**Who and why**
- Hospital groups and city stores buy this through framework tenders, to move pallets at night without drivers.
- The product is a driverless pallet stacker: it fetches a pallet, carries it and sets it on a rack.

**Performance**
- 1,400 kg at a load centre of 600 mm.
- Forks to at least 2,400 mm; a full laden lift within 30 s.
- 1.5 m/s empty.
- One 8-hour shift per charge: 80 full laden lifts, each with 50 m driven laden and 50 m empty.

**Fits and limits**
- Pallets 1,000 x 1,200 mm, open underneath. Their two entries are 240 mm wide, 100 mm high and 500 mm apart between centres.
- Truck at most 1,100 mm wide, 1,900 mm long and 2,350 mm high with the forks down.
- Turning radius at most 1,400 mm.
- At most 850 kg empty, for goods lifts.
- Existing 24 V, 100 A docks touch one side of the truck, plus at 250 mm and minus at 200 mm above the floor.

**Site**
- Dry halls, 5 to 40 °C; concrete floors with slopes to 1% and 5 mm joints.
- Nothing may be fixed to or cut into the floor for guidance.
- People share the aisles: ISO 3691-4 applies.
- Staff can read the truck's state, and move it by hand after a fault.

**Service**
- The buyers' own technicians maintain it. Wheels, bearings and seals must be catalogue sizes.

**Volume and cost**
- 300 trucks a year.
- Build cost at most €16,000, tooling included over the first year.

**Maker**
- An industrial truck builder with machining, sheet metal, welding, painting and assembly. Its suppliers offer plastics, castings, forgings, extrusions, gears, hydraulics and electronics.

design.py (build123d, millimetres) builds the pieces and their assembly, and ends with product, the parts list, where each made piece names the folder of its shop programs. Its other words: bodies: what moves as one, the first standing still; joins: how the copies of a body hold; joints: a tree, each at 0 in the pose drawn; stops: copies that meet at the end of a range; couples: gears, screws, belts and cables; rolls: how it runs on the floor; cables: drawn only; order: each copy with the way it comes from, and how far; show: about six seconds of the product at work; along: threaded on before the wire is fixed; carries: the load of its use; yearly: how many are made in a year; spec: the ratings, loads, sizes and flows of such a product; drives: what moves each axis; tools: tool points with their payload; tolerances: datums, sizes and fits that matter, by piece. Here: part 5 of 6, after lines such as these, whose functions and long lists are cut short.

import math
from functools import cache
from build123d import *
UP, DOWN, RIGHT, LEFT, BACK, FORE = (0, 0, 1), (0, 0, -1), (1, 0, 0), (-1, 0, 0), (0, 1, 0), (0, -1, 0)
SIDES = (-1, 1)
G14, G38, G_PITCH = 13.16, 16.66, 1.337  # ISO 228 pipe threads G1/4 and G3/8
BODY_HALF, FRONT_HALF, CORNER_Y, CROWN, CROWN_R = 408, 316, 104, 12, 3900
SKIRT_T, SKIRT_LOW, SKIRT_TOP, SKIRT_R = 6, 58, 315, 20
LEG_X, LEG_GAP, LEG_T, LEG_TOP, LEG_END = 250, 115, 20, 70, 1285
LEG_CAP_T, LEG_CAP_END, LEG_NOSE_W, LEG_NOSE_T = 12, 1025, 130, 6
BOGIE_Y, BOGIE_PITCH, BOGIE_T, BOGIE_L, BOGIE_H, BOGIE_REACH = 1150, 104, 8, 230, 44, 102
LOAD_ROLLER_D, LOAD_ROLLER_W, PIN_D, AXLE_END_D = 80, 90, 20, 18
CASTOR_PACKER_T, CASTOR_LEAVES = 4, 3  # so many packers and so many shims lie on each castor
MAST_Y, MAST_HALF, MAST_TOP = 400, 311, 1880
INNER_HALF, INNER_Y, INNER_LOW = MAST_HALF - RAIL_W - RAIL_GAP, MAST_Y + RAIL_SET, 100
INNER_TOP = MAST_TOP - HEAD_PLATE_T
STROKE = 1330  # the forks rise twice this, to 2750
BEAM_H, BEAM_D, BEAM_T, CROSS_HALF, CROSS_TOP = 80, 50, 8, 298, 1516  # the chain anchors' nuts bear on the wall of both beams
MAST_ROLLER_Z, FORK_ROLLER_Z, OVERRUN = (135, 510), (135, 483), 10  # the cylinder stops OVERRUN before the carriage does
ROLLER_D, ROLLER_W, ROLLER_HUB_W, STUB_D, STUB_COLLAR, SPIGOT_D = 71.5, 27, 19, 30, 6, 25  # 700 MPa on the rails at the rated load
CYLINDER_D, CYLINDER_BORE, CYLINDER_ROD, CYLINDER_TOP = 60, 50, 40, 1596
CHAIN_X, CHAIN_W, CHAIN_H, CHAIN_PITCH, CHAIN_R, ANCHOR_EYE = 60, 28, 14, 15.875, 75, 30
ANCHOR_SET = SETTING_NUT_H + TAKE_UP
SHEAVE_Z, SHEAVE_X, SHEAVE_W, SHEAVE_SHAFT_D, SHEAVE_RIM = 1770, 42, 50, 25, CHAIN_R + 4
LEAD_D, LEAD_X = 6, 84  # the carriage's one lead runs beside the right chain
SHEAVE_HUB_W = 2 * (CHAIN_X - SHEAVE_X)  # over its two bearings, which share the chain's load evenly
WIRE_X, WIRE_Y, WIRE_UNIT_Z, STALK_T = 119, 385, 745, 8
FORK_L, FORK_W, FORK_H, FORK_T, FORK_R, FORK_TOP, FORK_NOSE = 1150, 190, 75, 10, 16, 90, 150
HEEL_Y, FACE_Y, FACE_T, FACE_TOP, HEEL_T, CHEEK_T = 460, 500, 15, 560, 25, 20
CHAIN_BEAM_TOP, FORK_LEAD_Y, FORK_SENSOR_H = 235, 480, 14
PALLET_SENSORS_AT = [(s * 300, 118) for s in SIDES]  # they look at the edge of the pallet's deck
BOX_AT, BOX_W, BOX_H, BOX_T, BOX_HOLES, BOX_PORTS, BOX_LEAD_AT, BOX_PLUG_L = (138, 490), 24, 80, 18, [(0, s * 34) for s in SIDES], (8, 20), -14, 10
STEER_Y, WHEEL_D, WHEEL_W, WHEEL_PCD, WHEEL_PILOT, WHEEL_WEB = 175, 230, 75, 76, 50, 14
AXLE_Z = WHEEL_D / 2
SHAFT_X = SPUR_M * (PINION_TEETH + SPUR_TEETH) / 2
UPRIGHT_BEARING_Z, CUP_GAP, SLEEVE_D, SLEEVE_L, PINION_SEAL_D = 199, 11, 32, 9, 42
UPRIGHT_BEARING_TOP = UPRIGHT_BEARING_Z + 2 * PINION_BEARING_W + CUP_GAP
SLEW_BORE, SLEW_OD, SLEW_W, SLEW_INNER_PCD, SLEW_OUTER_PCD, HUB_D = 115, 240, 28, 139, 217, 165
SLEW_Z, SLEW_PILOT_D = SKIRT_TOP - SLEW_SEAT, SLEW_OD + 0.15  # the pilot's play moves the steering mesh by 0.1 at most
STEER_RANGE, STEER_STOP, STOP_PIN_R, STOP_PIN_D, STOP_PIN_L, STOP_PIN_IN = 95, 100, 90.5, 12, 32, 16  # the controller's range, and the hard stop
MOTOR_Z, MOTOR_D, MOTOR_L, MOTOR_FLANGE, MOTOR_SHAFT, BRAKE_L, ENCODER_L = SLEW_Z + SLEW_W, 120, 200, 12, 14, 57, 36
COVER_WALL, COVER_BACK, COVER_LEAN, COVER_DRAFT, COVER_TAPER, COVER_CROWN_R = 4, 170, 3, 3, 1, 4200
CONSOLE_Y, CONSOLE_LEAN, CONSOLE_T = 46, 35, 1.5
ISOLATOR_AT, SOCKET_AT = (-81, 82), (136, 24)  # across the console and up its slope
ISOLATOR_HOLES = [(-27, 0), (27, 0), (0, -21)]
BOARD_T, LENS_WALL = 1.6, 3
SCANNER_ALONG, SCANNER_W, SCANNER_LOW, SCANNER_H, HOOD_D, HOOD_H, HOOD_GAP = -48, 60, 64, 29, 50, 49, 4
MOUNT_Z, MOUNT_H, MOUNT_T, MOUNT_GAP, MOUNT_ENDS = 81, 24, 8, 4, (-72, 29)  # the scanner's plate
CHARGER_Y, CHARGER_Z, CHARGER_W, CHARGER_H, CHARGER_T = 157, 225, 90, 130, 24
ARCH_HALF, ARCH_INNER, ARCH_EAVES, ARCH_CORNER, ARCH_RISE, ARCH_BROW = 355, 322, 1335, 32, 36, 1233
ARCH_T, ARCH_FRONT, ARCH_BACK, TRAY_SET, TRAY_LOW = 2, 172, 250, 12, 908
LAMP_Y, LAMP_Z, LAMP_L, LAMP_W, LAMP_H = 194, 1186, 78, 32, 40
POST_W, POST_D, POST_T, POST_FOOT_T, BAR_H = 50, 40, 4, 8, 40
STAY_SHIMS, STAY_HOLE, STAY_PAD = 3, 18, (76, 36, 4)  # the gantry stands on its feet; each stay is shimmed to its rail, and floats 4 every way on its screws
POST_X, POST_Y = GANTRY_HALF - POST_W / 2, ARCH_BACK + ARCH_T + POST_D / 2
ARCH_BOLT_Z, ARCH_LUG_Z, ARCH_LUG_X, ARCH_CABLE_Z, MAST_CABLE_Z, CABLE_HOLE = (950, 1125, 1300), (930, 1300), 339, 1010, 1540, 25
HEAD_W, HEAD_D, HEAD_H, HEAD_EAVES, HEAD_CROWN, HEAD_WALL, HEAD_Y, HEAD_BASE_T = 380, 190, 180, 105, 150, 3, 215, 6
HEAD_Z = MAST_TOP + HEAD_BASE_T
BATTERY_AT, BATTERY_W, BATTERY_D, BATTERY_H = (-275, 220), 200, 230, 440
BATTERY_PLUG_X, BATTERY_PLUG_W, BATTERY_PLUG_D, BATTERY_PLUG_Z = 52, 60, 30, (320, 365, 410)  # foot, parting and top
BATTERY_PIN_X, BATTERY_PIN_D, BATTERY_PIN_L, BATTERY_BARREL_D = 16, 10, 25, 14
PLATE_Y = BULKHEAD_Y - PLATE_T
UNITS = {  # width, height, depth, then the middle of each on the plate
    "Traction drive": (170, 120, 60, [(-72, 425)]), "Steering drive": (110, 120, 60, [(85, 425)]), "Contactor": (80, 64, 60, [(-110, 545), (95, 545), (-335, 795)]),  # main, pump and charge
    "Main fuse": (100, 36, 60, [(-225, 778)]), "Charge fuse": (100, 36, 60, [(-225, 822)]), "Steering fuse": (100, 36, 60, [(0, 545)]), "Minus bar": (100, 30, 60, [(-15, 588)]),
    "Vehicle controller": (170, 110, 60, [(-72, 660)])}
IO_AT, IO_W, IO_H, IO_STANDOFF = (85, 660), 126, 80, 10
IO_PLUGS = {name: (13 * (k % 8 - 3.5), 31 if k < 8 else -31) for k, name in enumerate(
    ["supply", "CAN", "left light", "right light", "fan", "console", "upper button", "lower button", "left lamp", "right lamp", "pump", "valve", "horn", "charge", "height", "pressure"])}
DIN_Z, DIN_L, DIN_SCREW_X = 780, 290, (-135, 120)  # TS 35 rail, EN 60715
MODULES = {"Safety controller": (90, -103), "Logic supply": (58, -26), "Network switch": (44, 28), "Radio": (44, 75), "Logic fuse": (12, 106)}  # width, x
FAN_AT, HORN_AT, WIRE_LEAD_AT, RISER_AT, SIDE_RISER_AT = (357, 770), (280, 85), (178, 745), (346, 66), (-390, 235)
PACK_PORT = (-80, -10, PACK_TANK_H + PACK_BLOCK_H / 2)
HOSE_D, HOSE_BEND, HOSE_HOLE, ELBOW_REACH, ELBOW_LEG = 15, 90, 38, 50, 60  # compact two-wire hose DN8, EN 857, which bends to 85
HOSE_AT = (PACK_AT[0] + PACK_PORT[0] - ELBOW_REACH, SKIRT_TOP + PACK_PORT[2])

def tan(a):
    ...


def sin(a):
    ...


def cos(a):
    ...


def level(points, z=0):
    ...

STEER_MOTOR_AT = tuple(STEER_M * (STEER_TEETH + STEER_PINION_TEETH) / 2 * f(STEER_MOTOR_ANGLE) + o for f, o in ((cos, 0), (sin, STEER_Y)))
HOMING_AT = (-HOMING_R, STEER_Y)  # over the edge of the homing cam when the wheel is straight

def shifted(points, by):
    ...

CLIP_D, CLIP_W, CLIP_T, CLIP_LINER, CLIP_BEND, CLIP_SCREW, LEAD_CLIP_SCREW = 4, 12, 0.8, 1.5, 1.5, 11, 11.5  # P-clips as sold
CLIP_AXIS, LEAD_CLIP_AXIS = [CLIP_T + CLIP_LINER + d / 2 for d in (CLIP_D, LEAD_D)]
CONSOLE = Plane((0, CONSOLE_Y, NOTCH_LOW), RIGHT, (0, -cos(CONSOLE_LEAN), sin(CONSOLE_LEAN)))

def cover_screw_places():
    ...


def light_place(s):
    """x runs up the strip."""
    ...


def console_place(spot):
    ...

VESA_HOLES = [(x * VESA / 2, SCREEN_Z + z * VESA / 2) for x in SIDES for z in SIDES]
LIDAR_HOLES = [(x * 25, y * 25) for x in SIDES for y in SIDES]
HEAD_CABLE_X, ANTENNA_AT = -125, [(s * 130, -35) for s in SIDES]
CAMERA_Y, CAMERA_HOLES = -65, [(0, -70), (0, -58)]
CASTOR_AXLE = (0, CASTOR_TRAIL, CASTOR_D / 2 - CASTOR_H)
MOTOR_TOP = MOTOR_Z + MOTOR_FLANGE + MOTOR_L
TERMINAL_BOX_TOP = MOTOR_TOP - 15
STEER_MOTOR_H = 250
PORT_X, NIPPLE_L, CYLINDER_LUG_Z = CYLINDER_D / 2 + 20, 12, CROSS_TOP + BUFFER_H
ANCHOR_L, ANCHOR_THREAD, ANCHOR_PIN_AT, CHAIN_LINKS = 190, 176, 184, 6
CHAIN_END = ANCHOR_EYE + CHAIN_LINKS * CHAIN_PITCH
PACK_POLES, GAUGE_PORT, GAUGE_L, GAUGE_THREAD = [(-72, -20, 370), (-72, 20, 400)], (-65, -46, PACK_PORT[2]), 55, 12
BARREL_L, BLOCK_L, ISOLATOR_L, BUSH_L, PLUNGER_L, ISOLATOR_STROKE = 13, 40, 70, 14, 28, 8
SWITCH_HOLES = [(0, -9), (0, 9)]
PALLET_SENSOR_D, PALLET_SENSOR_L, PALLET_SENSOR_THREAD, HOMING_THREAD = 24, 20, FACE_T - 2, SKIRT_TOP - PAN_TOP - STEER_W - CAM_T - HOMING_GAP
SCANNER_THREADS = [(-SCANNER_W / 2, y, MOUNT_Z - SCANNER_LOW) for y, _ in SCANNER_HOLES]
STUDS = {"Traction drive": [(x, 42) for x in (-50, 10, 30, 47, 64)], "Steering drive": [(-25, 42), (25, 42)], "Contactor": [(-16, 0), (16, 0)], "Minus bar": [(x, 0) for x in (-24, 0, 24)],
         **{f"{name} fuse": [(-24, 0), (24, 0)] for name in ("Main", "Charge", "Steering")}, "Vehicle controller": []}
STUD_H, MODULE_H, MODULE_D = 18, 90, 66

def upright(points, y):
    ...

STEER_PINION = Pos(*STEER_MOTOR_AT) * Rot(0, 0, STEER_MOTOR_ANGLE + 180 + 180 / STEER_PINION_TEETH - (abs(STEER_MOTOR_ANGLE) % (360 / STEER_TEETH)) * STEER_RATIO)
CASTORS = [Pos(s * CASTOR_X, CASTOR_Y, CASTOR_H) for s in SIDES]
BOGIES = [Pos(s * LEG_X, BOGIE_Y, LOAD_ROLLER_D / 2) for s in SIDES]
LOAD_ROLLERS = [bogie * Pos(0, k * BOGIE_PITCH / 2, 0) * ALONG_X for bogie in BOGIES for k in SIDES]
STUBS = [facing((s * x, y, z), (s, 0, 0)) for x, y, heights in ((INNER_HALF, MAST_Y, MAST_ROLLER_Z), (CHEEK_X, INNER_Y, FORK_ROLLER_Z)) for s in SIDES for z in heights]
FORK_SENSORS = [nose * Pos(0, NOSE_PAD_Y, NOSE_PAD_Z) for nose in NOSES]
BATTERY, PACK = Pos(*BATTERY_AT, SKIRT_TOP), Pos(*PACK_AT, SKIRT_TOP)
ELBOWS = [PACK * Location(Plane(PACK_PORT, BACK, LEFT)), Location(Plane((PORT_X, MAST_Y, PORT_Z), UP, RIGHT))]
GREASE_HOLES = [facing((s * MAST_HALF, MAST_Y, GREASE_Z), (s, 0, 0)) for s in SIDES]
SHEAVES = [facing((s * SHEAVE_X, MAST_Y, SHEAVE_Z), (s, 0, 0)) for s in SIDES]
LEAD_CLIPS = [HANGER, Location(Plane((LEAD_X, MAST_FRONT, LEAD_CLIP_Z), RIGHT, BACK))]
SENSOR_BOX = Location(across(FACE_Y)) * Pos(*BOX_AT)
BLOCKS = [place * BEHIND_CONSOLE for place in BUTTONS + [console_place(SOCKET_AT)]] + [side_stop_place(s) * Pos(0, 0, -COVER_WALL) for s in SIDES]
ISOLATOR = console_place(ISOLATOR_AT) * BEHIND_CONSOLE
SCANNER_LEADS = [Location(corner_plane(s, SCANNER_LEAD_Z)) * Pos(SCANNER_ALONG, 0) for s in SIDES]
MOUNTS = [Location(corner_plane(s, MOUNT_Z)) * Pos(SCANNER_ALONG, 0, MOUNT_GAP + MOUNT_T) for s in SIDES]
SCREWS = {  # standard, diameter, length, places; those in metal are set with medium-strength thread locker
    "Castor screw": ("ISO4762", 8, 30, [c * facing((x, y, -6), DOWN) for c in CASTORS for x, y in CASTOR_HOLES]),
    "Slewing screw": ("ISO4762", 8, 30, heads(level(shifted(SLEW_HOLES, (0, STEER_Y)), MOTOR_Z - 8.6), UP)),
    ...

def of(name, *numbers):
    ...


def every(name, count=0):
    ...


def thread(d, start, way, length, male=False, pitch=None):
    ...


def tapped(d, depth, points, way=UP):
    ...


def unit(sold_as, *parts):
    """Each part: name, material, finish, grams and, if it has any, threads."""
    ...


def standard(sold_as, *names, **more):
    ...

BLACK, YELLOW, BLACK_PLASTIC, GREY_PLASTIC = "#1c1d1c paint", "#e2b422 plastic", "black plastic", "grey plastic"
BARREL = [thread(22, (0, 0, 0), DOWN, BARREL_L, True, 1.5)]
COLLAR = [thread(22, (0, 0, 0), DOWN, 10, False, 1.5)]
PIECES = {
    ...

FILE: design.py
    **standard("split pin ISO 1234 3.2 x 20, driven home and opened", "Split pin", material="mild steel", finish="zinc steel", grams=1.4, set=True),  # its legs are bent once it is through
    **unit("hydraulic power pack 24 V 3 kW, 7 l/min, 200 bar, 6 l tank, check, relief, proportional lowering and sprung hand-lowering valves",
           ("Power pack", "steel", "dark grey paint", 24000, [thread(G38, PACK_PORT, RIGHT, NIPPLE_L, True, G_PITCH), thread(G14, GAUGE_PORT, RIGHT, GAUGE_THREAD + 3, False, G_PITCH)])),
    **unit("crimped hose end DN8, 90 degrees, G3/8 swivel nut, 350 bar", ("Hose elbow", "steel", "zinc steel", 130, [thread(G38, (0, 0, 0), DOWN, NIPPLE_L - 1, False, G_PITCH)])),
    **unit("pressure transmitter 250 bar, G1/4, 24 V, 0 to 10 V", ("Pressure sensor", "stainless steel", "steel", 80, [thread(G14, (0, 0, 0), DOWN, GAUGE_THREAD, True, G_PITCH)])),
    **unit("lithium iron phosphate battery 24 V 210 Ah with protection board, thermistors, handle, lifting eye and socket", ("Battery", "steel", "#2a4a78 paint", 58000)),
    **unit("keyed traction plug 250 A, two poles and CAN pins", ("Battery plug", "PC", "red plastic", 140), ("Plug pin", "copper", "copper", 80)),
    **unit("draw-wire encoder 3 m, two channels, CANopen, 24 V", ("Draw-wire encoder", "aluminium", "aluminium", 600)),
    **unit("wire clip with M6 stud", ("Wire clip", "steel", "zinc steel", 15, [thread(6, (0, 0, 0), UP, 12, True)])),
    **unit("photoelectric switch 24 V", ("Height switch", "ABS", BLACK_PLASTIC, 60, tapped(4, 10, level(SWITCH_HOLES)))),
    **unit("photoelectric distance sensor 24 V", ("Fork sensor", "ABS", BLACK_PLASTIC, 40)),
    **unit("photoelectric proximity switch M18, 24 V, 30 mm", ("Pallet sensor", "brass", "chrome", 50, [thread(18, (0, 0, 0), DOWN, PALLET_SENSOR_THREAD, True, 1)])),
    **unit("inductive proximity switch M12, 24 V", ("Homing switch", "brass", "chrome", 40, [thread(12, (0, 0, 0), DOWN, HOMING_THREAD, True, 1)])),
    **unit("horn 24 V 0.5 A", ("Horn", "steel", BLACK, 250, [thread(8, (0, 0, 0), DOWN, 12, True)])),
    **unit("axial fan 60 x 60 x 25, 24 V 2 W, 38 m3/h", ("Fan", "PBT", BLACK_PLASTIC, 60)),
    **unit("finger guard 60 x 60", ("Fan guard", "PA6", BLACK_PLASTIC, 4)),
    **unit("traction motor drive 24 V 200 A, CANopen, with brake output, safe torque off and precharge", ("Traction drive", "aluminium", BLACK_PLASTIC, 1500)),
    **unit("servo drive 24 V 60 A, CANopen, with safe torque off and precharge", ("Steering drive", "aluminium", BLACK_PLASTIC, 700)),
    **unit("sealed contactor 24 V 350 A, 500 A for a minute, with mirror contact", ("Contactor", "PA6", GREY_PLASTIC, 500)),
    **unit("time-lag fuse 200 A in its holder", ("Main fuse", "PA6", "white plastic", 200)),
    **unit("fuse 125 A in its holder", ("Charge fuse", "PA6", "white plastic", 200)),
    **unit("fuse 60 A in its holder", ("Steering fuse", "PA6", "white plastic", 200)),
    **unit("insulated bus bar 400 A with three studs", ("Minus bar", "PA6", BLACK_PLASTIC, 250)),
    **unit("vehicle controller 24 V 25 W, with attitude sensor", ("Vehicle controller", "aluminium", "aluminium", 1300)),
    **unit("top-hat rail TS 35 x 7.5, 290 long", ("Mounting rail", "steel", "zinc steel", 100)),
    **unit("safety controller 24 V, two channels, with speed and position monitor and rail clip", ("Safety controller", "PC", "yellow plastic", 450)),
    **unit("DC/DC converter 24 V to 24 V 240 W, fused outlets, remote input, with rail clip", ("Logic supply", "aluminium", "aluminium", 600)),
    **unit("fuse 15 A in its holder, with rail clip", ("Logic fuse", "PA6", GREY_PLASTIC, 50)),
    **unit("Ethernet switch 24 V, 8 ports, with rail clip", ("Network switch", "aluminium", "blue plastic", 300)),
    **unit("Wi-Fi client 24 V, with rail clip", ("Radio", "aluminium", GREY_PLASTIC, 300)),
    **unit("Wi-Fi antenna with M6 stud", ("Antenna", "ABS", BLACK_PLASTIC, 25, [thread(6, (0, 0, 0), DOWN, HEAD_BASE_T, True)])),
    **unit("navigation lidar 24 V 10 W, 360 degrees", ("Lidar", "aluminium", "dark grey paint", 750, tapped(4, 10, level(LIDAR_HOLES))), ("Lidar hood", "PC", "#c0182a plastic", 100)),
    **unit("depth camera 24 V 5 W", ("Camera", "aluminium", BLACK_PLASTIC, 150, tapped(4, 10, level(shifted(CAMERA_HOLES, (0, -CAMERA_Y)))))),
    **unit("laser scanner 24 V 4 W, 270 degrees, with a fixed lead and M12 plug", ("Scanner", "aluminium", "#2f78b4 paint", 200, tapped(4, 10, SCANNER_THREADS, RIGHT)), ("Scanner hood", "PC", BLACK_PLASTIC, 50)),
    **unit("open-frame touch screen 21 inch, 24 V 25 W, VESA 100", ("Screen", "steel", BLACK, 4200, tapped(4, 9, upright(VESA_HOLES, ARCH_BACK), FORE)), ("Screen glass", "glass", "#3c4246 plastic", 500)),
    **unit("amber LED marker lamp 24 V 2 W with M12 stem", ("Side lamp", "PC", "#f07a18 plastic", 70, [thread(12, (0, 0, 0), DOWN, 12, True)])),
    **unit("hand control pendant 24 V with stop button and lead", ("Hand control", "ABS", "#d9821e plastic", 550), ("Hand control stop", "PA6", "red plastic", 10)),
    **unit("safety switch edge 26 x 30, formed to the bumper, two channels", ("Bumper edge", "rubber EPDM", "black rubber", 900)),
    **unit("charging contact block 24 V 100 A", ("Charging block", "PA6", "#2f9a50 plastic", 330), ("Plus plate", "copper", "copper", 80), ("Minus plate", "copper", "copper", 80)),
    **unit("mushroom knob 62 mm for a battery isolator", ("Isolator knob", "PA6", "#c81e28 plastic", 50, tapped(8, 12, [(0, 0, 0)]))),
    **unit("panel nut M22 x 1.5", ("Isolator nut", "brass", "blackened steel", 10, [thread(22, (0, 0, 0), UP, 5, False, 1.5)])),
    **unit("battery isolator switch 24 V 250 A, push to break, latching at both ends", ("Isolator", "PA6", BLACK_PLASTIC, 340, [thread(22, (0, 0, 0), UP, BUSH_L, True, 1.5), *tapped(4, 9, level(ISOLATOR_HOLES), DOWN)]),
           ("Isolator plunger", "steel", "blackened steel", 80, [thread(8, (0, 0, PLUNGER_L), UP, 10, True)])),
    **unit("emergency stop operator 22 mm, twist release", ("Stop button", "PA6", "#8e1c22 plastic", 28, BARREL)),
    **standard("flat seal 22 x 29 x 2 for 22 mm operators, NBR", "Panel seal", material="rubber NBR", finish="black rubber"),
    **{name: {"bought": f"push-in rubber grommet {size} mm panel", "material": "rubber", "finish": "black rubber", "flexible": True}
       for name, size in (("Lamp grommet", "12 x 8, 2"), ("Post grommet", "25 x 19, 4"), ("Deck grommet", "25 x 19, 6"), ("Bulkhead grommet", "25 x 19, 8"), ("Head grommet", "25 x 19, 10"), ("Skirt grommet", "25 x 19, 6"),
                          ("Hose grommet", "38 x 32, 8"))},
    **standard("flanged rubber cable bush 25 x 19 x 10", "Fork bush", material="rubber", finish="black rubber"),
    **unit("front ring for 22 mm operators", ("Bezel", "zinc", "chrome", 8)),
    **unit("push button operator 22 mm, green, lit 24 V", ("Lit button", "PC", "#19c85a plastic", 12, BARREL)),
    **unit("selector operator 22 mm, two positions", ("Mode selector", "PA6", BLACK_PLASTIC, 14, BARREL)),
    **unit("selector operator 22 mm, long lever", ("Lever selector", "PA6", "#d8a02a plastic", 16, BARREL)),
    **unit("Ethernet service port 22 mm with cap", ("Service port", "PA6", BLACK_PLASTIC, 20, BARREL)),
    **unit("key switch operator 22 mm with key", ("Key switch", "zinc", "blackened steel", 45, BARREL)),
    **unit("panel socket 22 mm, 12 pins, with keyed plug", ("Control socket", "PA6", BLACK_PLASTIC, 40, BARREL)),
    **unit("contact block 24 V 6 A, two contacts, with fixing collar for 22 mm operators", ("Contact block", "PA6", GREY_PLASTIC, 32, COLLAR)),
    **unit("LED block 24 V 0.4 W with one contact and fixing collar for 22 mm operators", ("Lamp block", "PA6", GREY_PLASTIC, 36, COLLAR)),
    **unit("plastic lock nut M22 x 1.5", ("Socket nut", "PA6", BLACK_PLASTIC, 2, [thread(22, (0, 0, 0), UP, 5, False, 1.5)])),
}

HANDS = ("left", "right")
BODIES = {
    "frame": [],
    "drive unit": ["Slewing inner ring-1", "Steering gear-1", "Gear pan-1", "Gear case-1", "Case lid-1", "Lid seal-1", "Axle seal-1", "Wheel bearing cup-1", "Lid bearing cup-1", "Traction motor-1", "Brake body-1", "Motor encoder-1",
                   "Preload shim-1", "Outer spacer-1", "Stop pin-1", "Homing cam-1", "Pinion seal-1", "Neck seal-1", "Pan seal-1", "Breather-1", "Grease nipple-1", *every("Cam screw"), *every("Pinion shim", 2), *every("Case dowel", 2),
                   *every("Plug seal", 3), *every("Dowel", 2), *every("Oil plug", 2), *every("Pinion bearing outer", 2), *every("Lid screw"), *every("Pan screw"), *every("Gear screw"), *every("Motor screw")],
    "drive wheel": ["Axle-1", "Wheel bearing cone-1", "Lid bearing cone-1", "Axle circlip-1", "Axle key-1", "Crown wheel-1", "Wheel centre-1", "Wheel tyre-1", *every("Backlash shim", 2), *every("Wheel screw")],
    "bevel shaft": ["Bevel pinion-1", "Spur key-1", "Spur gear-1", "Spur nut-1", "Inner spacer-1", "Seal sleeve-1", *every("Pinion bearing inner", 2)],
    "traction rotor": ["Traction rotor-1", "Brake disc-1", "Motor key-1", "Motor pinion-1", "Motor circlip-1"],
    "steering pinion": ["Steering shaft-1", "Steering key-1", "Steering pinion-1", "Steering circlip-1"],
    "inner mast": ["Left inner rail-1", "Right inner rail-1", "Mast tie-1", "Mast head-1", "Rod head-1", "Rod set screw-1", "Cylinder rod-1", "Sheave shaft-1", "Wire clip-1", *every("Sheave bearing inner", 4),
                   "Sheave shim-1", "Lead keeper-1", *every("Keeper screw"), *every("Sheave circlip", 2), *every("Mast head screw"), *every("Rod head screw"),
                   *[c for name in ("Roller stub", "Side play shim", "Guide roller inner", "Thrust pad", "Pad screw", "Thrust washer") for c in of(name, 1, 2, 3, 4)]],
    "carriage": ["Carriage face-1", "Chain beam-1", *every("Carriage cheek", 2), *every("Fork", 2), *every("Fork heel", 4), *every("Fork sensor", 2), *every("Fork sensor screw"), *of("Chain end", 3, 4), *of("Anchor nut", 3, 4, 7, 8),
                 *of("Split pin", 3, 4), "Sensor box-1", *every("Box screw"), "Spring lug-1", "Lead spring-1", "Lead hanger-1", "Lead clip-1", "Lead clip liner-1", "Clip washer-2", "Clip screw-2",
                 *every("Fork nose", 2), *every("Pallet sensor", 2), *every("Setting nut", 2), *every("Fork bush", 2), *[c for name in ("Roller stub", "Side play shim", "Guide roller inner", "Thrust pad", "Pad screw", "Thrust washer") for c in of(name, 5, 6, 7, 8)]],
    "isolator knob": ["Isolator plunger-1", "Isolator knob-1"],
    **{f"guide roller {n}": of("Guide roller", n) for n in range(1, 9)},
    **{f"load roller {n}": of("Load roller", n) + of("Roller bearing outer", 2 * n - 1, 2 * n) for n in range(1, 5)},
}
for n, hand in enumerate(HANDS, 1):
    pair, four = (2 * n - 1, 2 * n), range(4 * n - 3, 4 * n + 1)
    BODIES |= {f"{hand} sheave": of("Sheave", n) + of("Sheave bearing outer", *pair), f"{hand} castor": of("Castor fork", n), f"{hand} castor wheel": of("Castor wheel", n),
               f"{hand} bogie": of("Bogie plate", *pair) + of("Bogie bush", *pair) + of("Roller axle", *pair) + of("Roller bearing inner", *four) + of("Roller shim", *four)}


def joined(how, first, *others):
    return [[first, other, how] for other in others]


def paired(how, firsts, seconds):
    return [[a, b, how] for a, b in zip(firsts, seconds)]


def twice(names):
    return [name for name in names for _ in SIDES]


# Welds are MAG, with an 8 mm throat at the forks' and the legs' roots; those of the arch are TIG.
JOINS = [
    *joined("weld", "Bulkhead-1", "Skirt-1", "Drive plate-1", "Mast foot-1", *every("Side panel", 2), *every("Leg bar", 4), *every("Leg cap", 4), *every("Outer rail", 2)),
    *joined("weld", "Drive plate-1", "Skirt-1", *every("Cover post", 2), *every("Castor seat", 2)), *joined("weld", "Skirt-1", "Upper guard-1", *every("Side panel", 2), *every("Bumper lug", 6), *every("Jack pad", 2)),
    *joined("weld", "Mast foot-1", *every("Leg bar", 4), *of("Leg cap", 2, 4), *every("Outer rail", 2)), *joined("weld", "Cross member-1", "Cylinder saddle-1", *every("Outer rail", 2)),
    *[[bar, plate, "weld"] for pair in ((1, 2), (3, 4)) for bar in of("Leg bar", *pair) for plate in of("Leg cap", *pair) + of("Leg nose", *pair)],
    *joined("weld", "Left inner rail-1", "Mast tie-1", *of("Roller stub", 1, 2)), *joined("weld", "Right inner rail-1", "Mast tie-1", *of("Roller stub", 3, 4)),
    *paired("weld", of("Roller stub", 5, 6, 7, 8), twice(every("Carriage cheek", 2))), *paired("weld", every("Fork heel", 4), twice(every("Fork", 2))), *paired("weld", every("Fork nose", 2), every("Fork", 2)),
    *joined("weld", "Chain beam-1", *of("Fork heel", 2, 3)), *joined("weld", "Carriage face-1", "Chain beam-1", "Spring lug-1", *every("Carriage cheek", 2), *every("Fork", 2), *every("Fork heel", 4)),
    *paired("weld", every("Gantry post", 2), every("Gantry foot", 2)), *paired("weld", every("Gantry post", 2), every("Gantry stay", 2)), *joined("weld", "Gantry bar-1", "Head base-1", *every("Gantry post", 2)),
    *joined("weld", "Arch face-1", "Arch rim-1", "Arch liner-1"), *joined("weld", "Arch liner-1", "Screen tray-1"), *joined("weld", "Arch rim-1", "Control holder-1", *every("Tapped lug", 4)), *joined("weld", "Head base-1", *of("Tapped lug", 5, 6, 7, 8)),
    *joined("glue", "Bumper carrier-1", "Bumper edge-1"), *paired("glue", every("Thrust pad", 8), every("Thrust washer", 8)), *paired("press", every("Fork bush", 2), every("Fork", 2)),
    *[[plate, axle, "press"] for pair in ((1, 2), (3, 4)) for plate in of("Bogie plate", *pair) for axle in of("Roller axle", *pair)], *paired("press", every("Bogie bush", 4), every("Bogie plate", 4)),
    *paired("press", every("Roller bearing outer", 8), twice(every("Load roller", 4))), *paired("press", every("Sheave bearing outer", 4), twice(every("Sheave", 2))),
    *joined("press", "Sheave shaft-1", "Rod head-1", *every("Sheave bearing inner", 4)), *joined("press", "Bevel pinion-1", "Seal sleeve-1", *every("Pinion bearing inner", 2)),
    *joined("press", "Gear case-1", "Wheel bearing cup-1", "Axle seal-1", "Pinion seal-1", *every("Case dowel", 2)), *joined("press", "Steering gear-1", "Stop pin-1"),
    *joined("press", "Battery-1", *every("Plug pin", 2)), *joined("press", "Case lid-1", "Lid bearing cup-1"), *joined("press", "Axle-1", "Wheel bearing cone-1", "Lid bearing cone-1"), *joined("press", "Gear pan-1", *every("Dowel", 2)),
    *paired("snap", [*every("Sheave circlip", 2), "Axle circlip-1", "Motor circlip-1", "Steering circlip-1"], [*twice(["Sheave shaft-1"]), "Axle-1", "Traction rotor-1", "Steering shaft-1"]),
    *joined("snap", "Arch liner-1", *every("Lamp grommet", 2)), *joined("snap", "Deck-1", *of("Deck grommet", 1, 2)),
    *paired("snap", every("Gantry post", 2) * 2, every("Post grommet", 2) + of("Deck grommet", 3, 4)), *joined("snap", "Head grommet-1", "Gantry bar-1"),
    *joined("snap", "Bulkhead-1", "Bulkhead grommet-1", "Hose grommet-1"), *joined("snap", "Skirt-1", *every("Skirt grommet", 2)),
    *joined("clamp", "Mounting rail-1", *[f"{name}-1" for name in MODULES]), *joined("rests", "Hand control-1", "Control holder-1"), *joined("linked", "Lead spring-1", "Spring lug-1", "Lead hanger-1"),
]


def hinge(name, on, moves, at, axis, **more):
    return {"name": name, "type": "hinge", "on": on, "moves": moves, "at": list(at), "axis": list(axis), **more}


BOGIE_SWING = math.degrees(math.asin((LEG_TOP - LOAD_ROLLER_D / 2 - 5) / math.hypot(BOGIE_L / 2 - 5, BOGIE_H / 2 - 5)) - math.atan2(BOGIE_H / 2 - 5, BOGIE_L / 2 - 5))
JOINTS = [
    hinge("steering", "frame", "drive unit", (0, STEER_Y, SLEW_Z + SLEW_W / 2), UP, range=[-STEER_RANGE, STEER_RANGE]),  # past it, the stop pin meets the drive plate
    hinge("traction", "drive unit", "drive wheel", (0, STEER_Y, AXLE_Z), RIGHT),
    hinge("bevel shaft", "drive unit", "bevel shaft", (SHAFT_X, STEER_Y, (UPRIGHT_BEARING_Z + UPRIGHT_BEARING_TOP) / 2), UP),
    hinge("traction rotor", "drive unit", "traction rotor", (0, STEER_Y, MOTOR_Z), UP),
    hinge("steering pinion", "frame", "steering pinion", (*STEER_MOTOR_AT, SKIRT_TOP), UP),
    {"name": "mast lift", "type": "slide", "on": "frame", "moves": "inner mast", "at": [0, MAST_Y, MAST_ROLLER_Z[1]], "axis": list(UP), "range": [0, STROKE]},
    {"name": "fork lift", "type": "slide", "on": "inner mast", "moves": "carriage", "at": [0, INNER_Y, FORK_ROLLER_Z[0]], "axis": list(UP), "range": [0, STROKE + OVERRUN]},
    {"name": "isolator", "type": "slide", "on": "frame", "moves": "isolator knob", "at": list(ISOLATOR.position), "axis": list(CONSOLE.z_dir), "range": [-ISOLATOR_STROKE, 0], "holds_by": ["Isolator plunger-1", "Isolator-1"]},
    *[hinge(f"guide roller {n}", "inner mast" if n < 5 else "carriage", f"guide roller {n}", (stub * Pos(0, 0, STUB_COLLAR + ROLLER_W / 2)).position, RIGHT) for n, stub in enumerate(STUBS, 1)],
    *[hinge(f"{hand} sheave", "inner mast", f"{hand} sheave", (sheave * Pos(0, 0, SHEAVE_HUB_W / 2)).position, RIGHT) for hand, sheave in zip(HANDS, SHEAVES)],
    *[hinge(f"{hand} castor", "frame", f"{hand} castor", castor.position, UP) for hand, castor in zip(HANDS, CASTORS)],
    *[hinge(f"{hand} castor wheel", f"{hand} castor", f"{hand} castor wheel", (castor * Pos(*CASTOR_AXLE)).position, RIGHT) for hand, castor in zip(HANDS, CASTORS)],
    # a bogie follows the floor: one roller climbs a step, or drops into a gap, while the other stays level
    *[hinge(f"{hand} bogie", "frame", f"{hand} bogie", bogie.position, RIGHT, range=[-BOGIE_SWING, BOGIE_SWING]) for hand, bogie in zip(HANDS, BOGIES)],
    *[hinge(f"load roller {n}", f"{HANDS[n > 2]} bogie", f"load roller {n}", roller.position, RIGHT) for n, roller in enumerate(LOAD_ROLLERS, 1)],
]


def put(names, way=None, travel=0, **more):
    step = {"put": [names] if isinstance(names, str) else names, **more}
    return step | {"from": list(way), "travel": travel} if way else step


def way_of(place, sign=1):
    return tuple(round(sign * v, 6) for v in Plane(place).z_dir)


def drive_in(name, travel=0):
    """The screws of that name, those that face one way in one step."""
    _, _, length, places = SCREWS[name]
    ways = {}
    for n, place in enumerate(places, 1):
        ways.setdefault(way_of(place), []).append(f"{name}-{n}")
    return [put(names, way, travel or length + 2) for way, names in ways.items()]


def group(name, *steps):
    return {"group": name, "steps": list(steps)}


def rings(name, n, outer=" outer"):
    return [f"{name} inner-{n}", f"{name}{outer}-{n}"]


def guide_rollers(numbers):
    return [step for n in numbers for step in (put(f"Side play shim-{n}", way_of(STUBS[n - 1]), 25), put(rings("Guide roller", n, ""), way_of(STUBS[n - 1]), 25), put(f"Thrust pad-{n}", way_of(STUBS[n - 1]), 10), put(f"Pad screw-{n}", way_of(STUBS[n - 1]), 18), put(f"Thrust washer-{n}", way_of(STUBS[n - 1]), 10))]


def bogie_steps(n):
    a, b, ends = 2 * n - 1, 2 * n, range(4 * n - 3, 4 * n + 1)
    rollers = [group(f"roller {k}", put(f"Load roller-{k}"), put(rings("Roller bearing", 2 * k - 1), LEFT, 20), put(rings("Roller bearing", 2 * k), RIGHT, 20)) for k in (a, b)]
    return [*rollers, group(f"bogie {n}", put(f"Bogie plate-{a}"), put(of("Roller axle", a, b), RIGHT, 20), put(of("Roller shim", *ends[::2]), RIGHT, 110), put([f"@roller {a}"], RIGHT, 110), put([f"@roller {b}"], RIGHT, 110),
                            put(of("Roller shim", *ends[1::2]), RIGHT, 20), put(f"Bogie plate-{b}", RIGHT, 20), put(f"Bogie bush-{a}", LEFT, 15), put(f"Bogie bush-{b}", RIGHT, 15)),
            put(f"@bogie {n}", DOWN, 100), put(of("Bogie shim", a, b), DOWN, 40), put(f"Bogie pin-{n}", LEFT, 165), put(of("Pin set screw", a, b), DOWN, 15)]


def clip_steps(n, parts, way):
    return [put(parts, way, 15), put(f"Clip washer-{n}", way, 10), put(f"Clip screw-{n}", way, 12)]


def scanner_steps(n):
    out, pair = way_of(MOUNTS[n - 1]), (2 * n - 1, 2 * n)
    return [group(f"scanner {n}", put(f"Scanner plate-{n}"), put(of("Levelling screw", *pair), out, 15), put([f"Scanner-{n}", f"Scanner hood-{n}"], out, 15), put(of("Scanner screw", *pair), way_of(MOUNTS[n - 1], -1), 18)),
            put(f"@scanner {n}", path=[list(Vector(out) * 3), [0, 0, 8], list(Vector(out) * 120)]), put(of("Mount washer", *pair), out, 120), put(of("Mount screw", *pair), out, 120)]


def fit_operator(n, name, back):
    way, under = way_of(BLOCKS[n]), [*every("Bezel", 6), None, *every("Panel seal", 2)][n]
    return [put(under, way, 12)] * bool(under) + [put(name, way, 25), put(back, way_of(BLOCKS[n], -1), 14)]


OPERATORS = [("Lit button-1", "Lamp block-1"), ("Lit button-2", "Lamp block-2"), ("Mode selector-1", "Contact block-1"), ("Lever selector-1", "Contact block-2"), ("Service port-1", "Socket nut-1"),
             ("Key switch-1", "Contact block-3"), ("Control socket-1", "Socket nut-2"), ("Stop button-1", "Contact block-4"), ("Stop button-2", "Contact block-5")]
ORDER = [
    # chassis weldment with the outer mast
    group("tub", put("Drive plate-1"), put(every("Castor seat", 2), DOWN, 50), put("Skirt-1", FORE, 500), put("Upper guard-1", FORE, 250)), put("Bulkhead-1"), put("@tub", FORE, 150), put(every("Leg bar", 4), BACK, 50),
    put(of("Leg cap", 1, 3), DOWN, 30), put(of("Leg cap", 2, 4), BACK, 950), put("Mast foot-1", BACK, 120), put(every("Bumper lug", 6) + every("Jack pad", 2), DOWN, 30), put(every("Leg nose", 4), UP, 30),
    put(every("Outer rail", 2), BACK, 120), put("Cross member-1", FORE, 50), put("Cylinder saddle-1", BACK, 120), put("Side panel-1", LEFT, 100), put("Side panel-2", RIGHT, 100), put(every("Cover post", 2), FORE, 50),
    *[put(f"Skirt grommet-{n}", way_of(place), 15) for n, place in enumerate(SCANNER_LEADS, 1)], put(["Bulkhead grommet-1", "Hose grommet-1"], BACK, 15),
    *[put(f"Grease washer-{n}", way_of(hole), 10) for n, hole in enumerate(GREASE_HOLES, 1)], *drive_in("Grease screw"),
    # passive wheels
    *bogie_steps(1), *bogie_steps(2),
    *[put(of(name, 2 * k + 1, 2 * k + 2), DOWN, 160) for name in ("Castor packer", "Castor shim") for k in range(CASTOR_LEAVES)],
    *[put([f"Castor plate-{n}", f"Castor fork-{n}", f"Castor wheel-{n}"], DOWN, 160) for n in (1, 2)], *drive_in("Castor screw"),
    put(["Slewing outer ring-1", "Slewing inner ring-1"], path=[[0, 0, 10], [0, -320, 0]]), *drive_in("Slewing screw"),
    group("electronics", put("Electronics plate-1"), put([c for name in UNITS for c in every(name, len(UNITS[name][3]))], FORE, 20), *drive_in("Unit screw"),
          put("Mounting rail-1", FORE, 20), *drive_in("Rail screw"), *[put(f"{name}-1", RIGHT, 300) for name in MODULES], put(every("Standoff", 4), FORE, 10), put("IO board-1", FORE, 10), *drive_in("Board screw")),
    put("@electronics", FORE, 400), *drive_in("Plate screw"), *[put(name, path=[[0, -60, 0], [-120, 0, 0], [0, 0, 200]]) for name in ("Fan-1", "Fan guard-1")], *drive_in("Fan screw"),
    group("power pack", put("Power pack-1"), put("Pressure sensor-1", LEFT, 15), put("Hose elbow-1", LEFT, 15)), put("@power pack", FORE, 400), *drive_in("Pack screw"),

    put("Battery-1", FORE, 400), put("Battery stop-1", UP, 25), put(every("Battery screw"), path=[[0, 0, 40], [0, -300, 0]]), put(["Battery plug-1", *every("Plug pin", 2)], path=[[0, 0, 30], [0, -150, 0]]),
    # drive unit
    group("bevel shaft", put("Bevel pinion-1"), put("Seal sleeve-1", UP, 90), put(rings("Pinion bearing", 1), UP, 85), put(["Inner spacer-1", "Outer spacer-1"], UP, 70), put(rings("Pinion bearing", 2), UP, 60)),
    group("lid", put("Case lid-1"), put("Lid bearing cup-1", LEFT, 30), put("Preload shim-1", LEFT, 15), put("Lid seal-1", LEFT, 10), put(every("Plug seal", 3), RIGHT, 10), put([*every("Oil plug", 2), "Breather-1"], RIGHT, 12)),
    group("steering gear", put("Steering gear-1"), put("Stop pin-1", UP, 30), put("Homing cam-1", UP, 30), *drive_in("Cam screw")),
    group("gearbox", put("Gear case-1"), put(every("Case dowel", 2), UP, 15), put("Axle seal-1", LEFT, 12), put("Wheel bearing cup-1", RIGHT, 90), put("Axle-1", LEFT, 120), put("Wheel bearing cone-1", RIGHT, 105),
          put("Backlash shim-1", RIGHT, 90), put("Axle key-1", path=[[0, 0, -8], [80, 0, 0]]), put("Pinion seal-1", UP, 50), put("Pinion shim-1", UP, 50), put("@bevel shaft", UP, 80), put("Crown wheel-1", RIGHT, 90), put("Backlash shim-2", RIGHT, 25),
          put("Lid bearing cone-1", RIGHT, 25), put("Axle circlip-1", RIGHT, 10), put("@lid", RIGHT, 40), *drive_in("Lid screw"), put("Pinion shim-2", UP, 40), put("Neck seal-1", UP, 45),
          put("Gear pan-1", UP, 50), *drive_in("Pan screw"), put("Spur key-1", path=[[6, 0, 0], [0, 0, 40]]), put("Spur gear-1", UP, 45), put("Spur nut-1", UP, 12), put(every("Dowel", 2), UP, 12),
          put("Grease nipple-1", RIGHT, 10), put("Pan seal-1", UP, 12), put("@steering gear", UP, 20), *drive_in("Gear screw"), put(["Wheel centre-1", "Wheel tyre-1"], LEFT, 100), *drive_in("Wheel screw")),
    put("@gearbox", DOWN, 330),
    group("traction motor", put(["Traction motor-1", "Traction rotor-1", "Brake body-1", "Brake disc-1", "Motor encoder-1"]), put("Motor key-1", RIGHT, 10), put("Motor pinion-1", DOWN, 30), put("Motor circlip-1", DOWN, 10)),
    put("@traction motor", UP, 650), *drive_in("Motor screw", 560),
    group("steering motor", put(["Steering motor-1", "Steering shaft-1"]), put("Steering key-1", tuple(Plane(STEER_PINION).x_dir), 10), put("Steering pinion-1", DOWN, 35), put("Steering circlip-1", DOWN, 10)),
    put("@steering motor", UP, 300), *drive_in("Steering motor screw"), put(["Homing switch-1", "Horn-1"], UP, 20), put("Nip guard-1", path=[[0, 0, -188], [10, 22, 0], [0, 0, -120]]), *drive_in("Nip guard screw"),
    put("Service hatch-1", BACK, 120), *drive_in("Hatch screw"),
    # lift
    put("Draw-wire encoder-1", BACK, 120), *drive_in("Wire unit screw", 150), *[put([f"Buffer {part}-{n}" for part in ("foot", "rubber", "head")], UP, 25) for n in (1, 2)],
    put(["Cylinder barrel-1", "Cylinder gland-1", "Cylinder rod-1"], path=[[0, 0, 20], [0, 200, 0]]), put("Saddle cap-1", BACK, 50), *drive_in("Saddle screw"), *drive_in("Cylinder screw"), put("Hose elbow-2", RIGHT, 15),
    put(of("Chain end", 1, 2), UP, ANCHOR_L + 5), put(of("Anchor nut", 1, 2), DOWN, 115), put(of("Anchor nut", 5, 6), DOWN, 100), put(of("Split pin", 1, 2), LEFT, 30),
    *[group(f"anchor {n}", put(f"Chain end-{n + 2}"), put(f"Setting nut-{n}", DOWN, 145)) for n in (1, 2)],
    group("tensioner", put("Lead hanger-1"), *clip_steps(2, ["Lead clip-1", "Lead clip liner-1"], FORE)),
    group("carriage", put("Carriage face-1"), put(every("Fork", 2), DOWN, 90), put(every("Fork nose", 2), BACK, 30), put(every("Fork heel", 4), FORE, 60), put(every("Carriage cheek", 2), FORE, 30), put("Chain beam-1", FORE, 60), put("Spring lug-1", FORE, 10),
          put(of("Roller stub", 5, 6), LEFT, 15), put(of("Roller stub", 7, 8), RIGHT, 15), *guide_rollers(range(5, 9)), put("@anchor 1", UP, 140), put("@anchor 2", UP, 140), put(of("Anchor nut", 3, 4), DOWN, 60), put(of("Anchor nut", 7, 8), DOWN, 45),
          put(of("Split pin", 3, 4), LEFT, 30), put("@tensioner", FORE, 15), put("Lead spring-1", in_place="opened"), put("Sensor box-1", FORE, 15), *drive_in("Box screw"),
          put(every("Fork bush", 2), UP, 15), put(every("Fork sensor", 2), DOWN, 30), *drive_in("Fork sensor screw"), put(every("Pallet sensor", 2), FORE, 20)),
    *[group(f"sheave {n}", put(f"Sheave-{n}"), put(rings("Sheave bearing", 2 * n - 1), (-s, 0, 0), 25), put(rings("Sheave bearing", 2 * n), (s, 0, 0), 25)) for n, s in enumerate(SIDES, 1)],
    group("mast head", put("Rod head-1"), put("Sheave shaft-1", RIGHT, 150), put("Sheave shim-1", LEFT, 60), *[step for n, s in enumerate(SIDES, 1) for step in (put(f"@sheave {n}", (s, 0, 0), 60), put(f"Sheave circlip-{n}", (s, 0, 0), 20))],
          put("Mast head-1", UP, 20), *drive_in("Rod head screw"), put("Lead keeper-1", RIGHT, 30), *drive_in("Keeper screw"), put("Wire clip-1", DOWN, 15)),
    group("inner mast", put("Mast tie-1"), put("Left inner rail-1", LEFT, 30), put("Right inner rail-1", RIGHT, 30), put(of("Roller stub", 1, 2), LEFT, 15), put(of("Roller stub", 3, 4), RIGHT, 15), *guide_rollers(range(1, 5)),
          put("@carriage", UP, 1900), put("@mast head", UP, 200), *drive_in("Mast head screw")),
    put("@inner mast", UP, 1900), put("Rod set screw-1", BACK, 20),
    group("height switch", put("Switch stalk-1"), put("Height switch-1", FORE, 10), *drive_in("Switch screw")), put("@height switch", FORE, 30), *drive_in("Stalk screw"),
    *clip_steps(1, ["Cable clip-1", "Clip liner-1"], FORE), *clip_steps(3, ["Lead clip-2", "Lead clip liner-2"], BACK),
    # deck, gantry, head and arch
    put("Deck-1", FORE, 200), *drive_in("Deck screw"), put(every("Nut", 4), DOWN, 10),
    group("gantry", put("Gantry bar-1"), put(every("Gantry post", 2), DOWN, 30), put(every("Gantry foot", 2), DOWN, 30), put("Gantry stay-1", LEFT, 20), put("Gantry stay-2", RIGHT, 20), put("Head base-1", UP, 20),
          put(of("Tapped lug", 5, 6, 7, 8), UP, 20)),
    put("@gantry", FORE, 250), put(of("Washer", 5, 6, 7, 8), UP, 10), *drive_in("Foot screw"), *[put(of("Stay shim", 2 * k + 1, 2 * k + 2), UP, 70) for k in range(STAY_SHIMS)],
    put("Stay plate-1", LEFT, 10), put("Stay plate-2", RIGHT, 10), *drive_in("Stay screw"), put(of("Deck grommet", 1, 2), DOWN, 15), put(every("Post grommet", 2), BACK, 12), put("Head grommet-1", UP, 15),
    group("lidar", put("Lidar stand-1"), put(["Lidar-1", "Lidar hood-1"], UP, 20), put("Camera-1", UP, 20), *drive_in("Lidar screw")),
    put("@lidar", UP, 30), *drive_in("Stand screw"), put(every("Antenna", 2), UP, 10), put("Head shell-1", UP, 240), *drive_in("Head screw"),
    group("screen", put("Arch back-1"), put(["Screen-1", "Screen glass-1"], FORE, 20), *drive_in("Screen screw")), put("@screen", FORE, 100), *drive_in("Arch screw"), put(of("Deck grommet", 3, 4), FORE, 15),
    group("arch", put("Arch face-1"), put("Arch liner-1", BACK, 30), put("Screen tray-1", BACK, 80), put("Arch rim-1", BACK, 90), put(every("Tapped lug", 4), BACK, 20), put("Control holder-1", RIGHT, 20),
          *[step for n, s in enumerate(SIDES, 1) for step in (put(f"Side lamp-{n}", (s, 0, 0), 20), put(f"Lamp nut-{n}", path=[[-s * 12, 0, 0], [0, 80, 0]]), put(f"Lamp grommet-{n}", (-s, 0, 0), 10))]),
    put("@arch", FORE, 100), *drive_in("Lug screw"), put(["Hand control-1", "Hand control stop-1"], UP, 120),
    # bumper, charging block, scanners and cover
    group("bumper", put("Bumper carrier-1"), put("Bumper edge-1", FORE, 250)),
    put("@bumper", FORE, 200), *drive_in("Bumper screw"), put(["Charging block-1", "Plus plate-1", "Minus plate-1"], LEFT, 100), *drive_in("Charger screw"),
    *scanner_steps(1), *scanner_steps(2), put(every("Lower spacer", 4), UP, 20), put("Lower guard-1", path=[[0, 0, HOOD_H], [0, -250, 0]]), *drive_in("Guard screw", 110),
    group("cover", put("Cover-1"), put("Console-1", UP, 130), put(["Isolator-1", "Isolator plunger-1"], way_of(ISOLATOR, -1), 45), put("Isolator nut-1", way_of(ISOLATOR), 40),
          *drive_in("Isolator screw"), put("Isolator knob-1", way_of(ISOLATOR), 15),
          *[step for n, pair in enumerate(OPERATORS) for step in fit_operator(n, *pair)],
          *[put(f"{name}-{n}", way_of(light_place(s)), 20) for n, s in enumerate(SIDES, 1) for name in ("Light board", "Light lens")], *drive_in("Light screw")),
    put("@cover", FORE, 250), *[put(f"Washer-{n}", way_of(place), 10) for n, place in enumerate(cover_screw_places(), 1)], *drive_in("Cover screw"),
]


# ---------------------------------------------------------------- cables

def lay(corners, r, body="frame"):
    """Points and directions along straight runs whose corners are rounded to r."""
    spots = [Vector(p) for p in corners]
    ways = [(b - a).normalized() for a, b in zip(spots, spots[1:])]
    wants = [0] + [r * tan(a.get_angle(b) / 2) for a, b in zip(ways, ways[1:])] + [0]
    shares = [min(1, 0.98 * (b - a).length / (u + v + 1e-9)) for a, b, u, v in zip(spots, spots[1:], wants, wants[1:])]
    through = [(spots[0], ways[0])]
    for k in range(1, len(ways)):
        reach = wants[k] * min(shares[k - 1:k + 1])
        through += [(spots[k] - ways[k - 1] * reach, ways[k - 1]), (spots[k] + ways[k] * reach, ways[k])]
    return [[body, list(p), list(way)] for p, way in through + [(spots[-1], ways[-1])]]


def cable(d, *corners, finish="black rubber", body="frame", r=0):
    return {"d": d, "finish": finish, "through": lay(corners, r or 3.6 * d, body)}


def over_sheave(x):
    """From the carriage's side to the cross member's."""
    return [["inner mast", [x, MAST_Y + CHAIN_R * cos(a), SHEAVE_Z + CHAIN_R * sin(a)], [0, -sin(a), cos(a)]] for a in range(0, 181, 45)]


def stud(name, k, side, n=0, out=7):
    """Where a lug leaves a unit's stud toward that side."""
    (x, z), (u, v) = UNITS[name][3][n], STUDS[name][k]
    return Vector(x + u, PLATE_Y - UNITS[name][2] - out, z + v) + Vector(side) * 6


def stud_tip(name, k, n=0):
    """Where an angled lug leaves it."""
    return stud(name, k, FORE, n, STUD_H - 6)


def plug(name, out):
    """From a plug of the IO board straight out."""
    x, z = shifted([IO_PLUGS[name]], IO_AT)[0]
    y = PLATE_Y - IO_STANDOFF - BOARD_T
    return (x, y, z), (x, y - out, z)


def port(name, x, z, out=30):
    """From the front of a rail module straight out."""
    x, y = MODULES[name][1] + x, PLATE_Y - MODULE_D
    return (x, y, DIN_Z + z), (x, y - out, DIN_Z + z)


def to_safety(x, z, out):
    return port("Safety controller", x, z, out)[::-1]


def at(place, *local):
    return (place * Pos(*local)).position


def block_lead(n, out=25, back=BLOCK_L):
    return at(BLOCKS[n], 0, 0, -back), at(BLOCKS[n], 0, 0, -back - out)


def socket_lead(n):
    return block_lead(n, 45, BARREL_L - CONSOLE_T - COVER_WALL)


def battery_lead(x, top):
    """From the battery's plug straight up."""
    foot = at(BATTERY, BATTERY_PLUG_X + x, -(BATTERY_D + BATTERY_PLUG_D) / 2, BATTERY_PLUG_Z[2])
    return foot, (foot.X, foot.Y, top)


def charger_lead(k, y, top):
    """From the charging block up through the notch beside the battery."""
    z = CHARGER_Z + 6 * k
    return (SKIRT_T + 2 - BODY_HALF, CHARGER_Y, z), (-348, CHARGER_Y, z), (SIDE_RISER_AT[0], y, z), (SIDE_RISER_AT[0], y, top)


def down_post(s, x, y, top, low=842):
    return (s * POST_X + x, POST_Y + y, top), (s * POST_X + x, POST_Y + y, low)


def from_head(y, low, *more):
    """Through the head's base, the bar and the left post."""
    return (HEAD_CABLE_X, POST_Y + y, HEAD_Z + 30), (HEAD_CABLE_X, POST_Y + y, MAST_TOP - BAR_H / 2), *down_post(-1, 3, y, MAST_TOP - BAR_H / 2, low), *more


def mast_lead():
    """Six cores for drag chains: from the sensor box in a slack loop to the sprung hanger, over the sheave to the cross member's clip, and down the cylinder to the bulkhead."""
    start, hung, held = at(SENSOR_BOX, 0, BOX_LEAD_AT, BOX_T + BOX_PLUG_L), *[at(clip, 0, 0, LEAD_CLIP_AXIS) for clip in LEAD_CLIPS]
    y, low, (x, z), barrel = HEEL_Y - 14, CHAIN_BEAM_TOP + 25, shifted([WIRE_LEAD_AT], (0, LEAD_D))[0], (15, MAST_Y - CYLINDER_D / 2)
    loop = [start, (start.X, y, start.Z), (start.X, y, low), (LEAD_X, y, low), (LEAD_X, y, low + 40), hung - (0, 0, 20), hung + (0, 0, CLIP_W)]
    fixed = [held + (0, 0, CLIP_W), held - (0, 0, 30), (*barrel, CROSS_TOP - BEAM_H), (*barrel, 835), (x, barrel[1] + 8, 835), (x, barrel[1] + 8, z), (x, 229, z), *to_safety(24, 36, 41)]
    return {"d": LEAD_D, "finish": "black rubber", "through": lay(loop, 4 * LEAD_D, "carriage") + over_sheave(LEAD_X) + lay(fixed, 4 * LEAD_D)}


def carriage_lead(s, k, *carried):
    """From a sensor on the carriage to the sensor box; k is 0 for the inner of the two leads."""
    riser, socket = s * (177 + 8 * k), at(SENSOR_BOX, s * (BOX_W / 2 + BOX_PLUG_L), BOX_PORTS[k], BOX_T / 2)
    return cable(4, *carried, (riser, HEEL_Y + 5, PALLET_SENSORS_AT[0][1] + 8 * k), (riser, socket.Y, socket.Z), socket, body="carriage")


def fork_lead(s):
    """Along the fork's inside corner, beside the bogie, and then in the 10 mm between fork and leg."""
    x, z = s * LEG_X, FORK_TOP - FORK_T - 3
    corner, sensor = x - s * (LEG_NOSE_W / 2 + 5), FORK_SENSORS[s > 0] * Pos(0, 0, -FORK_SENSOR_H / 2)
    return carriage_lead(s, 1, at(sensor, 0, -10, 0), at(sensor, 0, -30, 0), (corner, 1440, z), (corner, 620, z), (x, 530, z), (x, FORK_LEAD_Y, z), (x, FORK_LEAD_Y, PALLET_SENSORS_AT[0][1] + 8))


def pallet_lead(s):
    x, z = PALLET_SENSORS_AT[s > 0]
    return carriage_lead(s, 0, (x, FACE_Y - PALLET_SENSOR_L, z), (x, HEEL_Y + 5, z))


def scanner_lead(s, *more):
    """The scanner's own lead; its plug is passed through the skirt and coupled inside."""
    hole = SCANNER_LEADS[s > 0]
    return cable(5, at(hole, 0, 0, MOUNT_GAP + MOUNT_T), at(hole, 0, 0, -35), *more)


def lamp_lead(s, hand):
    return cable(4, (s * (ARCH_HALF - 12), LAMP_Y, LAMP_Z), (s * (POST_X + 6), LAMP_Y, LAMP_Z), (s * (POST_X + 6), 215, ARCH_CABLE_Z), *down_post(s, s * 6, -3, ARCH_CABLE_Z, 834), (s * 210, 205, 834), (95 + 35 * s, 205, 834),
                 (70 + 25 * s, 225, 650), *plug(f"{hand} lamp", 70)[::-1])


def over_axis(d, x, y, finish, *fixed):
    """From the traction motor's terminal box in a loop over the steering axis."""
    return {"d": d, "finish": finish, "through": lay([(x, STEER_Y - y, TERMINAL_BOX_TOP), (x, STEER_Y - y, 625)], 0, "drive unit") + lay(fixed, 4 * d)}


RED_CORE, GREY_SHEATH = "red rubber", "grey rubber"
MAIN_D, CHARGE_D, BRANCH_D = 13, 10, 7  # cores of 50, 25 and 10 mm2, for 245, 150 and 75 A
PUMP_PLUS, PUMP_MINUS = [at(PACK, *p) for p in PACK_POLES]
HOSE_ENDS = [at(elbow, ELBOW_LEG, 0, ELBOW_REACH) for elbow in ELBOWS]
SOCKET = console_place(SOCKET_AT)
FRONT_Y = PLATE_Y - 60  # the faces of the drives and the controller

# Rails and drivers; plus is red, and every minus goes to the minus bar
#   battery rail   24 V (25.6 V), 200 A, 300 A for seconds: battery, plug, 200 A main fuse, isolator; 50 mm2. The drives halve their current limits while the pump runs
#   charge rail    24 V 100 A, from behind the main fuse: 125 A charge fuse, charge contactor, charging block; 25 mm2. The plates are dead until the truck stands in its dock with the brake on
#   drive rail     24 V behind the main contactor: traction drive 200 A and pump contactor 170 A on 50 mm2, steering drive 60 A through the steering fuse on 10 mm2
#   logic rail     24 V 10 A through the 15 A logic fuse and the logic supply, which the key switch starts, ahead of the main contactor: controllers, switch, radio, IO board, screen, sensors,
#                  and the drives' key line, which comes with their CAN cable and charges their capacitors before the main contactor closes
#   traction motor, its brake and encoder   traction drive, three 16 mm2 cores and a signal cable that loop over the steering axis; a second cable takes the encoder's other channel and the brake's return to the safety controller
#   steering motor, its encoder, homing switch   steering drive; the encoder's other channel   safety controller
#   pump motor   pump contactor; its coil, the charge contactor's, the lowering valve, horn, fan, light strips, side lamps and the two button lamps   outputs of the IO board
#   height switch (it sees the carriage pass, a mark for the draw wire), two buttons, two selectors, pressure sensor   inputs of the IO board
#   battery's protection board, drives, IO board, safety controller   CAN from the vehicle controller; lidar, camera, radio, service port   network switch
#   stop buttons, hand control, bumper edge, scanners, fork and pallet sensors (through the sensor box and its one lead over the sheave), draw-wire encoder, the main and charge contactors' mirror contacts   safety controller; it picks the scanners' fields
#                  by speed, steering and height, and allows 0.3 m/s with the forks leading or raised. It stops the truck in two ways, the main contactor and both drives' safe torque off,
#                  and opens the brake's return and the lowering valve's and charge contactor's coils; the brake then closes by its springs
# The pressure tells the load: over 110% of the rating the pump stops, and the set-down height is corrected for the mast's bending. Under that of mast and empty carriage
#   the forks have landed: the lowering valve shuts before the chains go slack. The forks lift only when both pallet sensors see the pallet home
# Signal cables have two supply cores, keyed plugs and, at the cover, 300 mm of slack; all cables have lugs, ties and clamps. These aren't drawn
CABLES = [
    *[{"d": CHAIN_H, "finish": "blackened steel", "through": [["carriage", [x, MAST_Y + CHAIN_R, CHAIN_BEAM_TOP + ANCHOR_SET + CHAIN_END + CHAIN_H / 2], list(UP)], *over_sheave(x), ["frame", [x, MAST_Y - CHAIN_R, CROSS_TOP + CHAIN_END + CHAIN_H / 2], list(DOWN)]]}
      for x in [s * CHAIN_X + k * CHAIN_W / 4 for s in SIDES for k in SIDES]],
    {"d": 1, "finish": "steel", "through": [["frame", [WIRE_X, WIRE_Y, WIRE_UNIT_Z + 54], list(UP)], ["inner mast", [WIRE_X, WIRE_Y, INNER_TOP - 22], list(UP)]]},
    cable(HOSE_D, HOSE_ENDS[0], (HOSE_AT[0], MAST_Y + 22, HOSE_AT[1]), (HOSE_AT[0], MAST_Y + 22, 420), HOSE_ENDS[1] + (0, 0, 70), HOSE_ENDS[1], r=HOSE_BEND),
    # battery and drive rails; the isolator's leads hang in loops, so that the cover can be set aside
    cable(MAIN_D, *battery_lead(-BATTERY_PIN_X, 778), stud_tip("Main fuse", 0), finish=RED_CORE),
    cable(MAIN_D, stud_tip("Main fuse", 1), (-160, 200, 778), (-160, 200, 560), (-160, 100, 560), at(ISOLATOR, -79, 0, -48), at(ISOLATOR, -31, 0, -48), finish=RED_CORE),
    cable(MAIN_D, at(ISOLATOR, 0, 0, -ISOLATOR_L), at(ISOLATOR, 0, 0, -ISOLATOR_L - 60), (-132, 110, 640), (-132, 110, 430), (-132, 210, 430), (-132, 210, 545), stud_tip("Contactor", 1), finish=RED_CORE),
    cable(MAIN_D, stud("Contactor", 0, DOWN), stud("Traction drive", 0, UP), finish=RED_CORE),
    cable(MAIN_D, stud("Traction drive", 0, DOWN), (-122, FRONT_Y - 7, 405), (79, FRONT_Y - 7, 405), stud("Contactor", 0, DOWN, 1), finish=RED_CORE),
    cable(MAIN_D, stud("Contactor", 0, LEFT, 1), stud("Steering fuse", 1, RIGHT), finish=RED_CORE),
    cable(BRANCH_D, stud("Steering fuse", 0, DOWN), (-24, FRONT_Y - 7, 505), (60, FRONT_Y - 7, 505), stud("Steering drive", 0, UP), finish=RED_CORE),
    cable(MAIN_D, stud("Contactor", 1, UP, 1), (111, FRONT_Y - 7, 585), (178, 250, 615), PUMP_PLUS - (55, 0, 0), PUMP_PLUS, finish=RED_CORE),
    cable(MAIN_D, *battery_lead(BATTERY_PIN_X, 802), (-163, 256, 802), (-163, FRONT_Y - 7, 588), stud("Minus bar", 0, LEFT)),
    cable(MAIN_D, stud("Minus bar", 0, DOWN), stud("Traction drive", 1, UP)),
    cable(MAIN_D, stud("Minus bar", 2, UP), (9, FRONT_Y - 7, PUMP_MINUS.Z), PUMP_MINUS),
    cable(BRANCH_D, stud("Steering drive", 1, DOWN, 0, 14), (110, FRONT_Y - 20, 430), (-62, FRONT_Y - 20, 430), stud("Traction drive", 1, DOWN, 0, 14)),
    # charge rail
    cable(MAIN_D, stud("Main fuse", 1, UP), stud("Charge fuse", 1, DOWN), finish=RED_CORE),
    cable(CHARGE_D, stud("Charge fuse", 0, LEFT), stud("Contactor", 1, RIGHT, 2), finish=RED_CORE),
    cable(CHARGE_D, *charger_lead(-1, 254, 795), stud("Contactor", 0, LEFT, 2), finish=RED_CORE, r=3 * CHARGE_D),
    cable(CHARGE_D, *charger_lead(1, 236, 820), (-146, 240, 820), (-146, 256, 640), (-60, 262, 640), stud("Minus bar", 0, UP, 0, 12), r=3 * CHARGE_D),
    # motors
    *[over_axis(9, 10 * k, 74, "orange rubber", (10 * k, STEER_Y, 712), (17 * k - 25, 246, 712), (17 * k - 25, 246, 525), stud("Traction drive", 3 + k, UP, 0, 12)) for k in (-1, 0, 1)],
    over_axis(5, -4, 86, GREY_SHEATH, (-4, STEER_Y, 724), (-4, 205, 724), (-80, 238, 724), (-80, 238, 450), (-80, FRONT_Y, 450)),
    over_axis(5, 4, 86, GREY_SHEATH, (4, STEER_Y, 732), (4, 205, 732), *to_safety(36, -36, 35)),
    cable(4, (18, STEER_Y - 59.4, MOTOR_TOP + 40), (18, STEER_Y - 84, MOTOR_TOP + 40), (18, STEER_Y - 84, TERMINAL_BOX_TOP), body="drive unit"),
    cable(4, (-18, STEER_Y - 22.8, MOTOR_TOP + 75), (-18, STEER_Y - 84, MOTOR_TOP + 75), (-18, STEER_Y - 84, TERMINAL_BOX_TOP), body="drive unit"),
    cable(9, (STEER_MOTOR_AT[0], STEER_MOTOR_AT[1] + 40, 480), (STEER_MOTOR_AT[0], 170, 480), (115, 225, 395), (115, FRONT_Y, 395)),
    cable(5, (*STEER_MOTOR_AT, SKIRT_TOP + STEER_MOTOR_H), (*STEER_MOTOR_AT, 670), (40, 195, 750), *to_safety(24, -24, 62), finish=GREY_SHEATH),
    cable(4, (*HOMING_AT, SKIRT_TOP + 35), (*HOMING_AT, 378), (HOMING_AT[0], 255, 378), (60, 255, 378), (60, FRONT_Y, 378)),
    # logic rail and buses
    cable(BRANCH_D, stud("Contactor", 1, UP, 0, 15), (-94, 238, 585), (-94, 228, 690), (60, 228, 690), *port("Logic fuse", 0, -30, 34)[::-1], finish=RED_CORE),
    cable(4, *port("Logic fuse", 0, -12, 22), *port("Logic supply", 20, -12, 22)[::-1], finish=RED_CORE),
    cable(4, stud("Minus bar", 1, UP), (-15, 252, 735), *port("Logic supply", 11, -22, 18)[::-1]),
    cable(4, *port("Logic supply", -14, 0, 16), *to_safety(36, 0, 16)),
    cable(4, *port("Logic supply", 8, 30, 18), *port("Network switch", -12, 30, 18)[::-1]),
    cable(4, *port("Network switch", 10, 30, 18), *port("Radio", -5, 30, 18)[::-1], finish=GREY_SHEATH),
    cable(4, (-31, 300, DIN_Z - MODULE_H / 2), (-31, 300, 715)),
    cable(4, (-5, 300, DIN_Z - MODULE_H / 2), (-5, 300, 721), (39.5, 300, 721), *plug("supply", 24.4)[::-1], r=12),
    cable(4, (18, 286, DIN_Z - MODULE_H / 2), (18, 286, 660), (0, 286, 660), finish=GREY_SHEATH),
    cable(4, (-112, 300, DIN_Z - MODULE_H / 2), (-112, 300, 715), finish=GREY_SHEATH),
    cable(4, *plug("CAN", 32), (0, 292.4, 691), finish=GREY_SHEATH),
    cable(4, (-144, 320, 620), (-162, 320, 620), (-162, 320, 425), (-144, 320, 425), finish=GREY_SHEATH),
    cable(4, (0, 300, 400), (43, 300, 400), finish=GREY_SHEATH),
    cable(4, *battery_lead(0, 764), (-205, 150, 764), (-125, 170, 764), (-125, 215, 700), (-125, FRONT_Y, 700), finish=GREY_SHEATH),
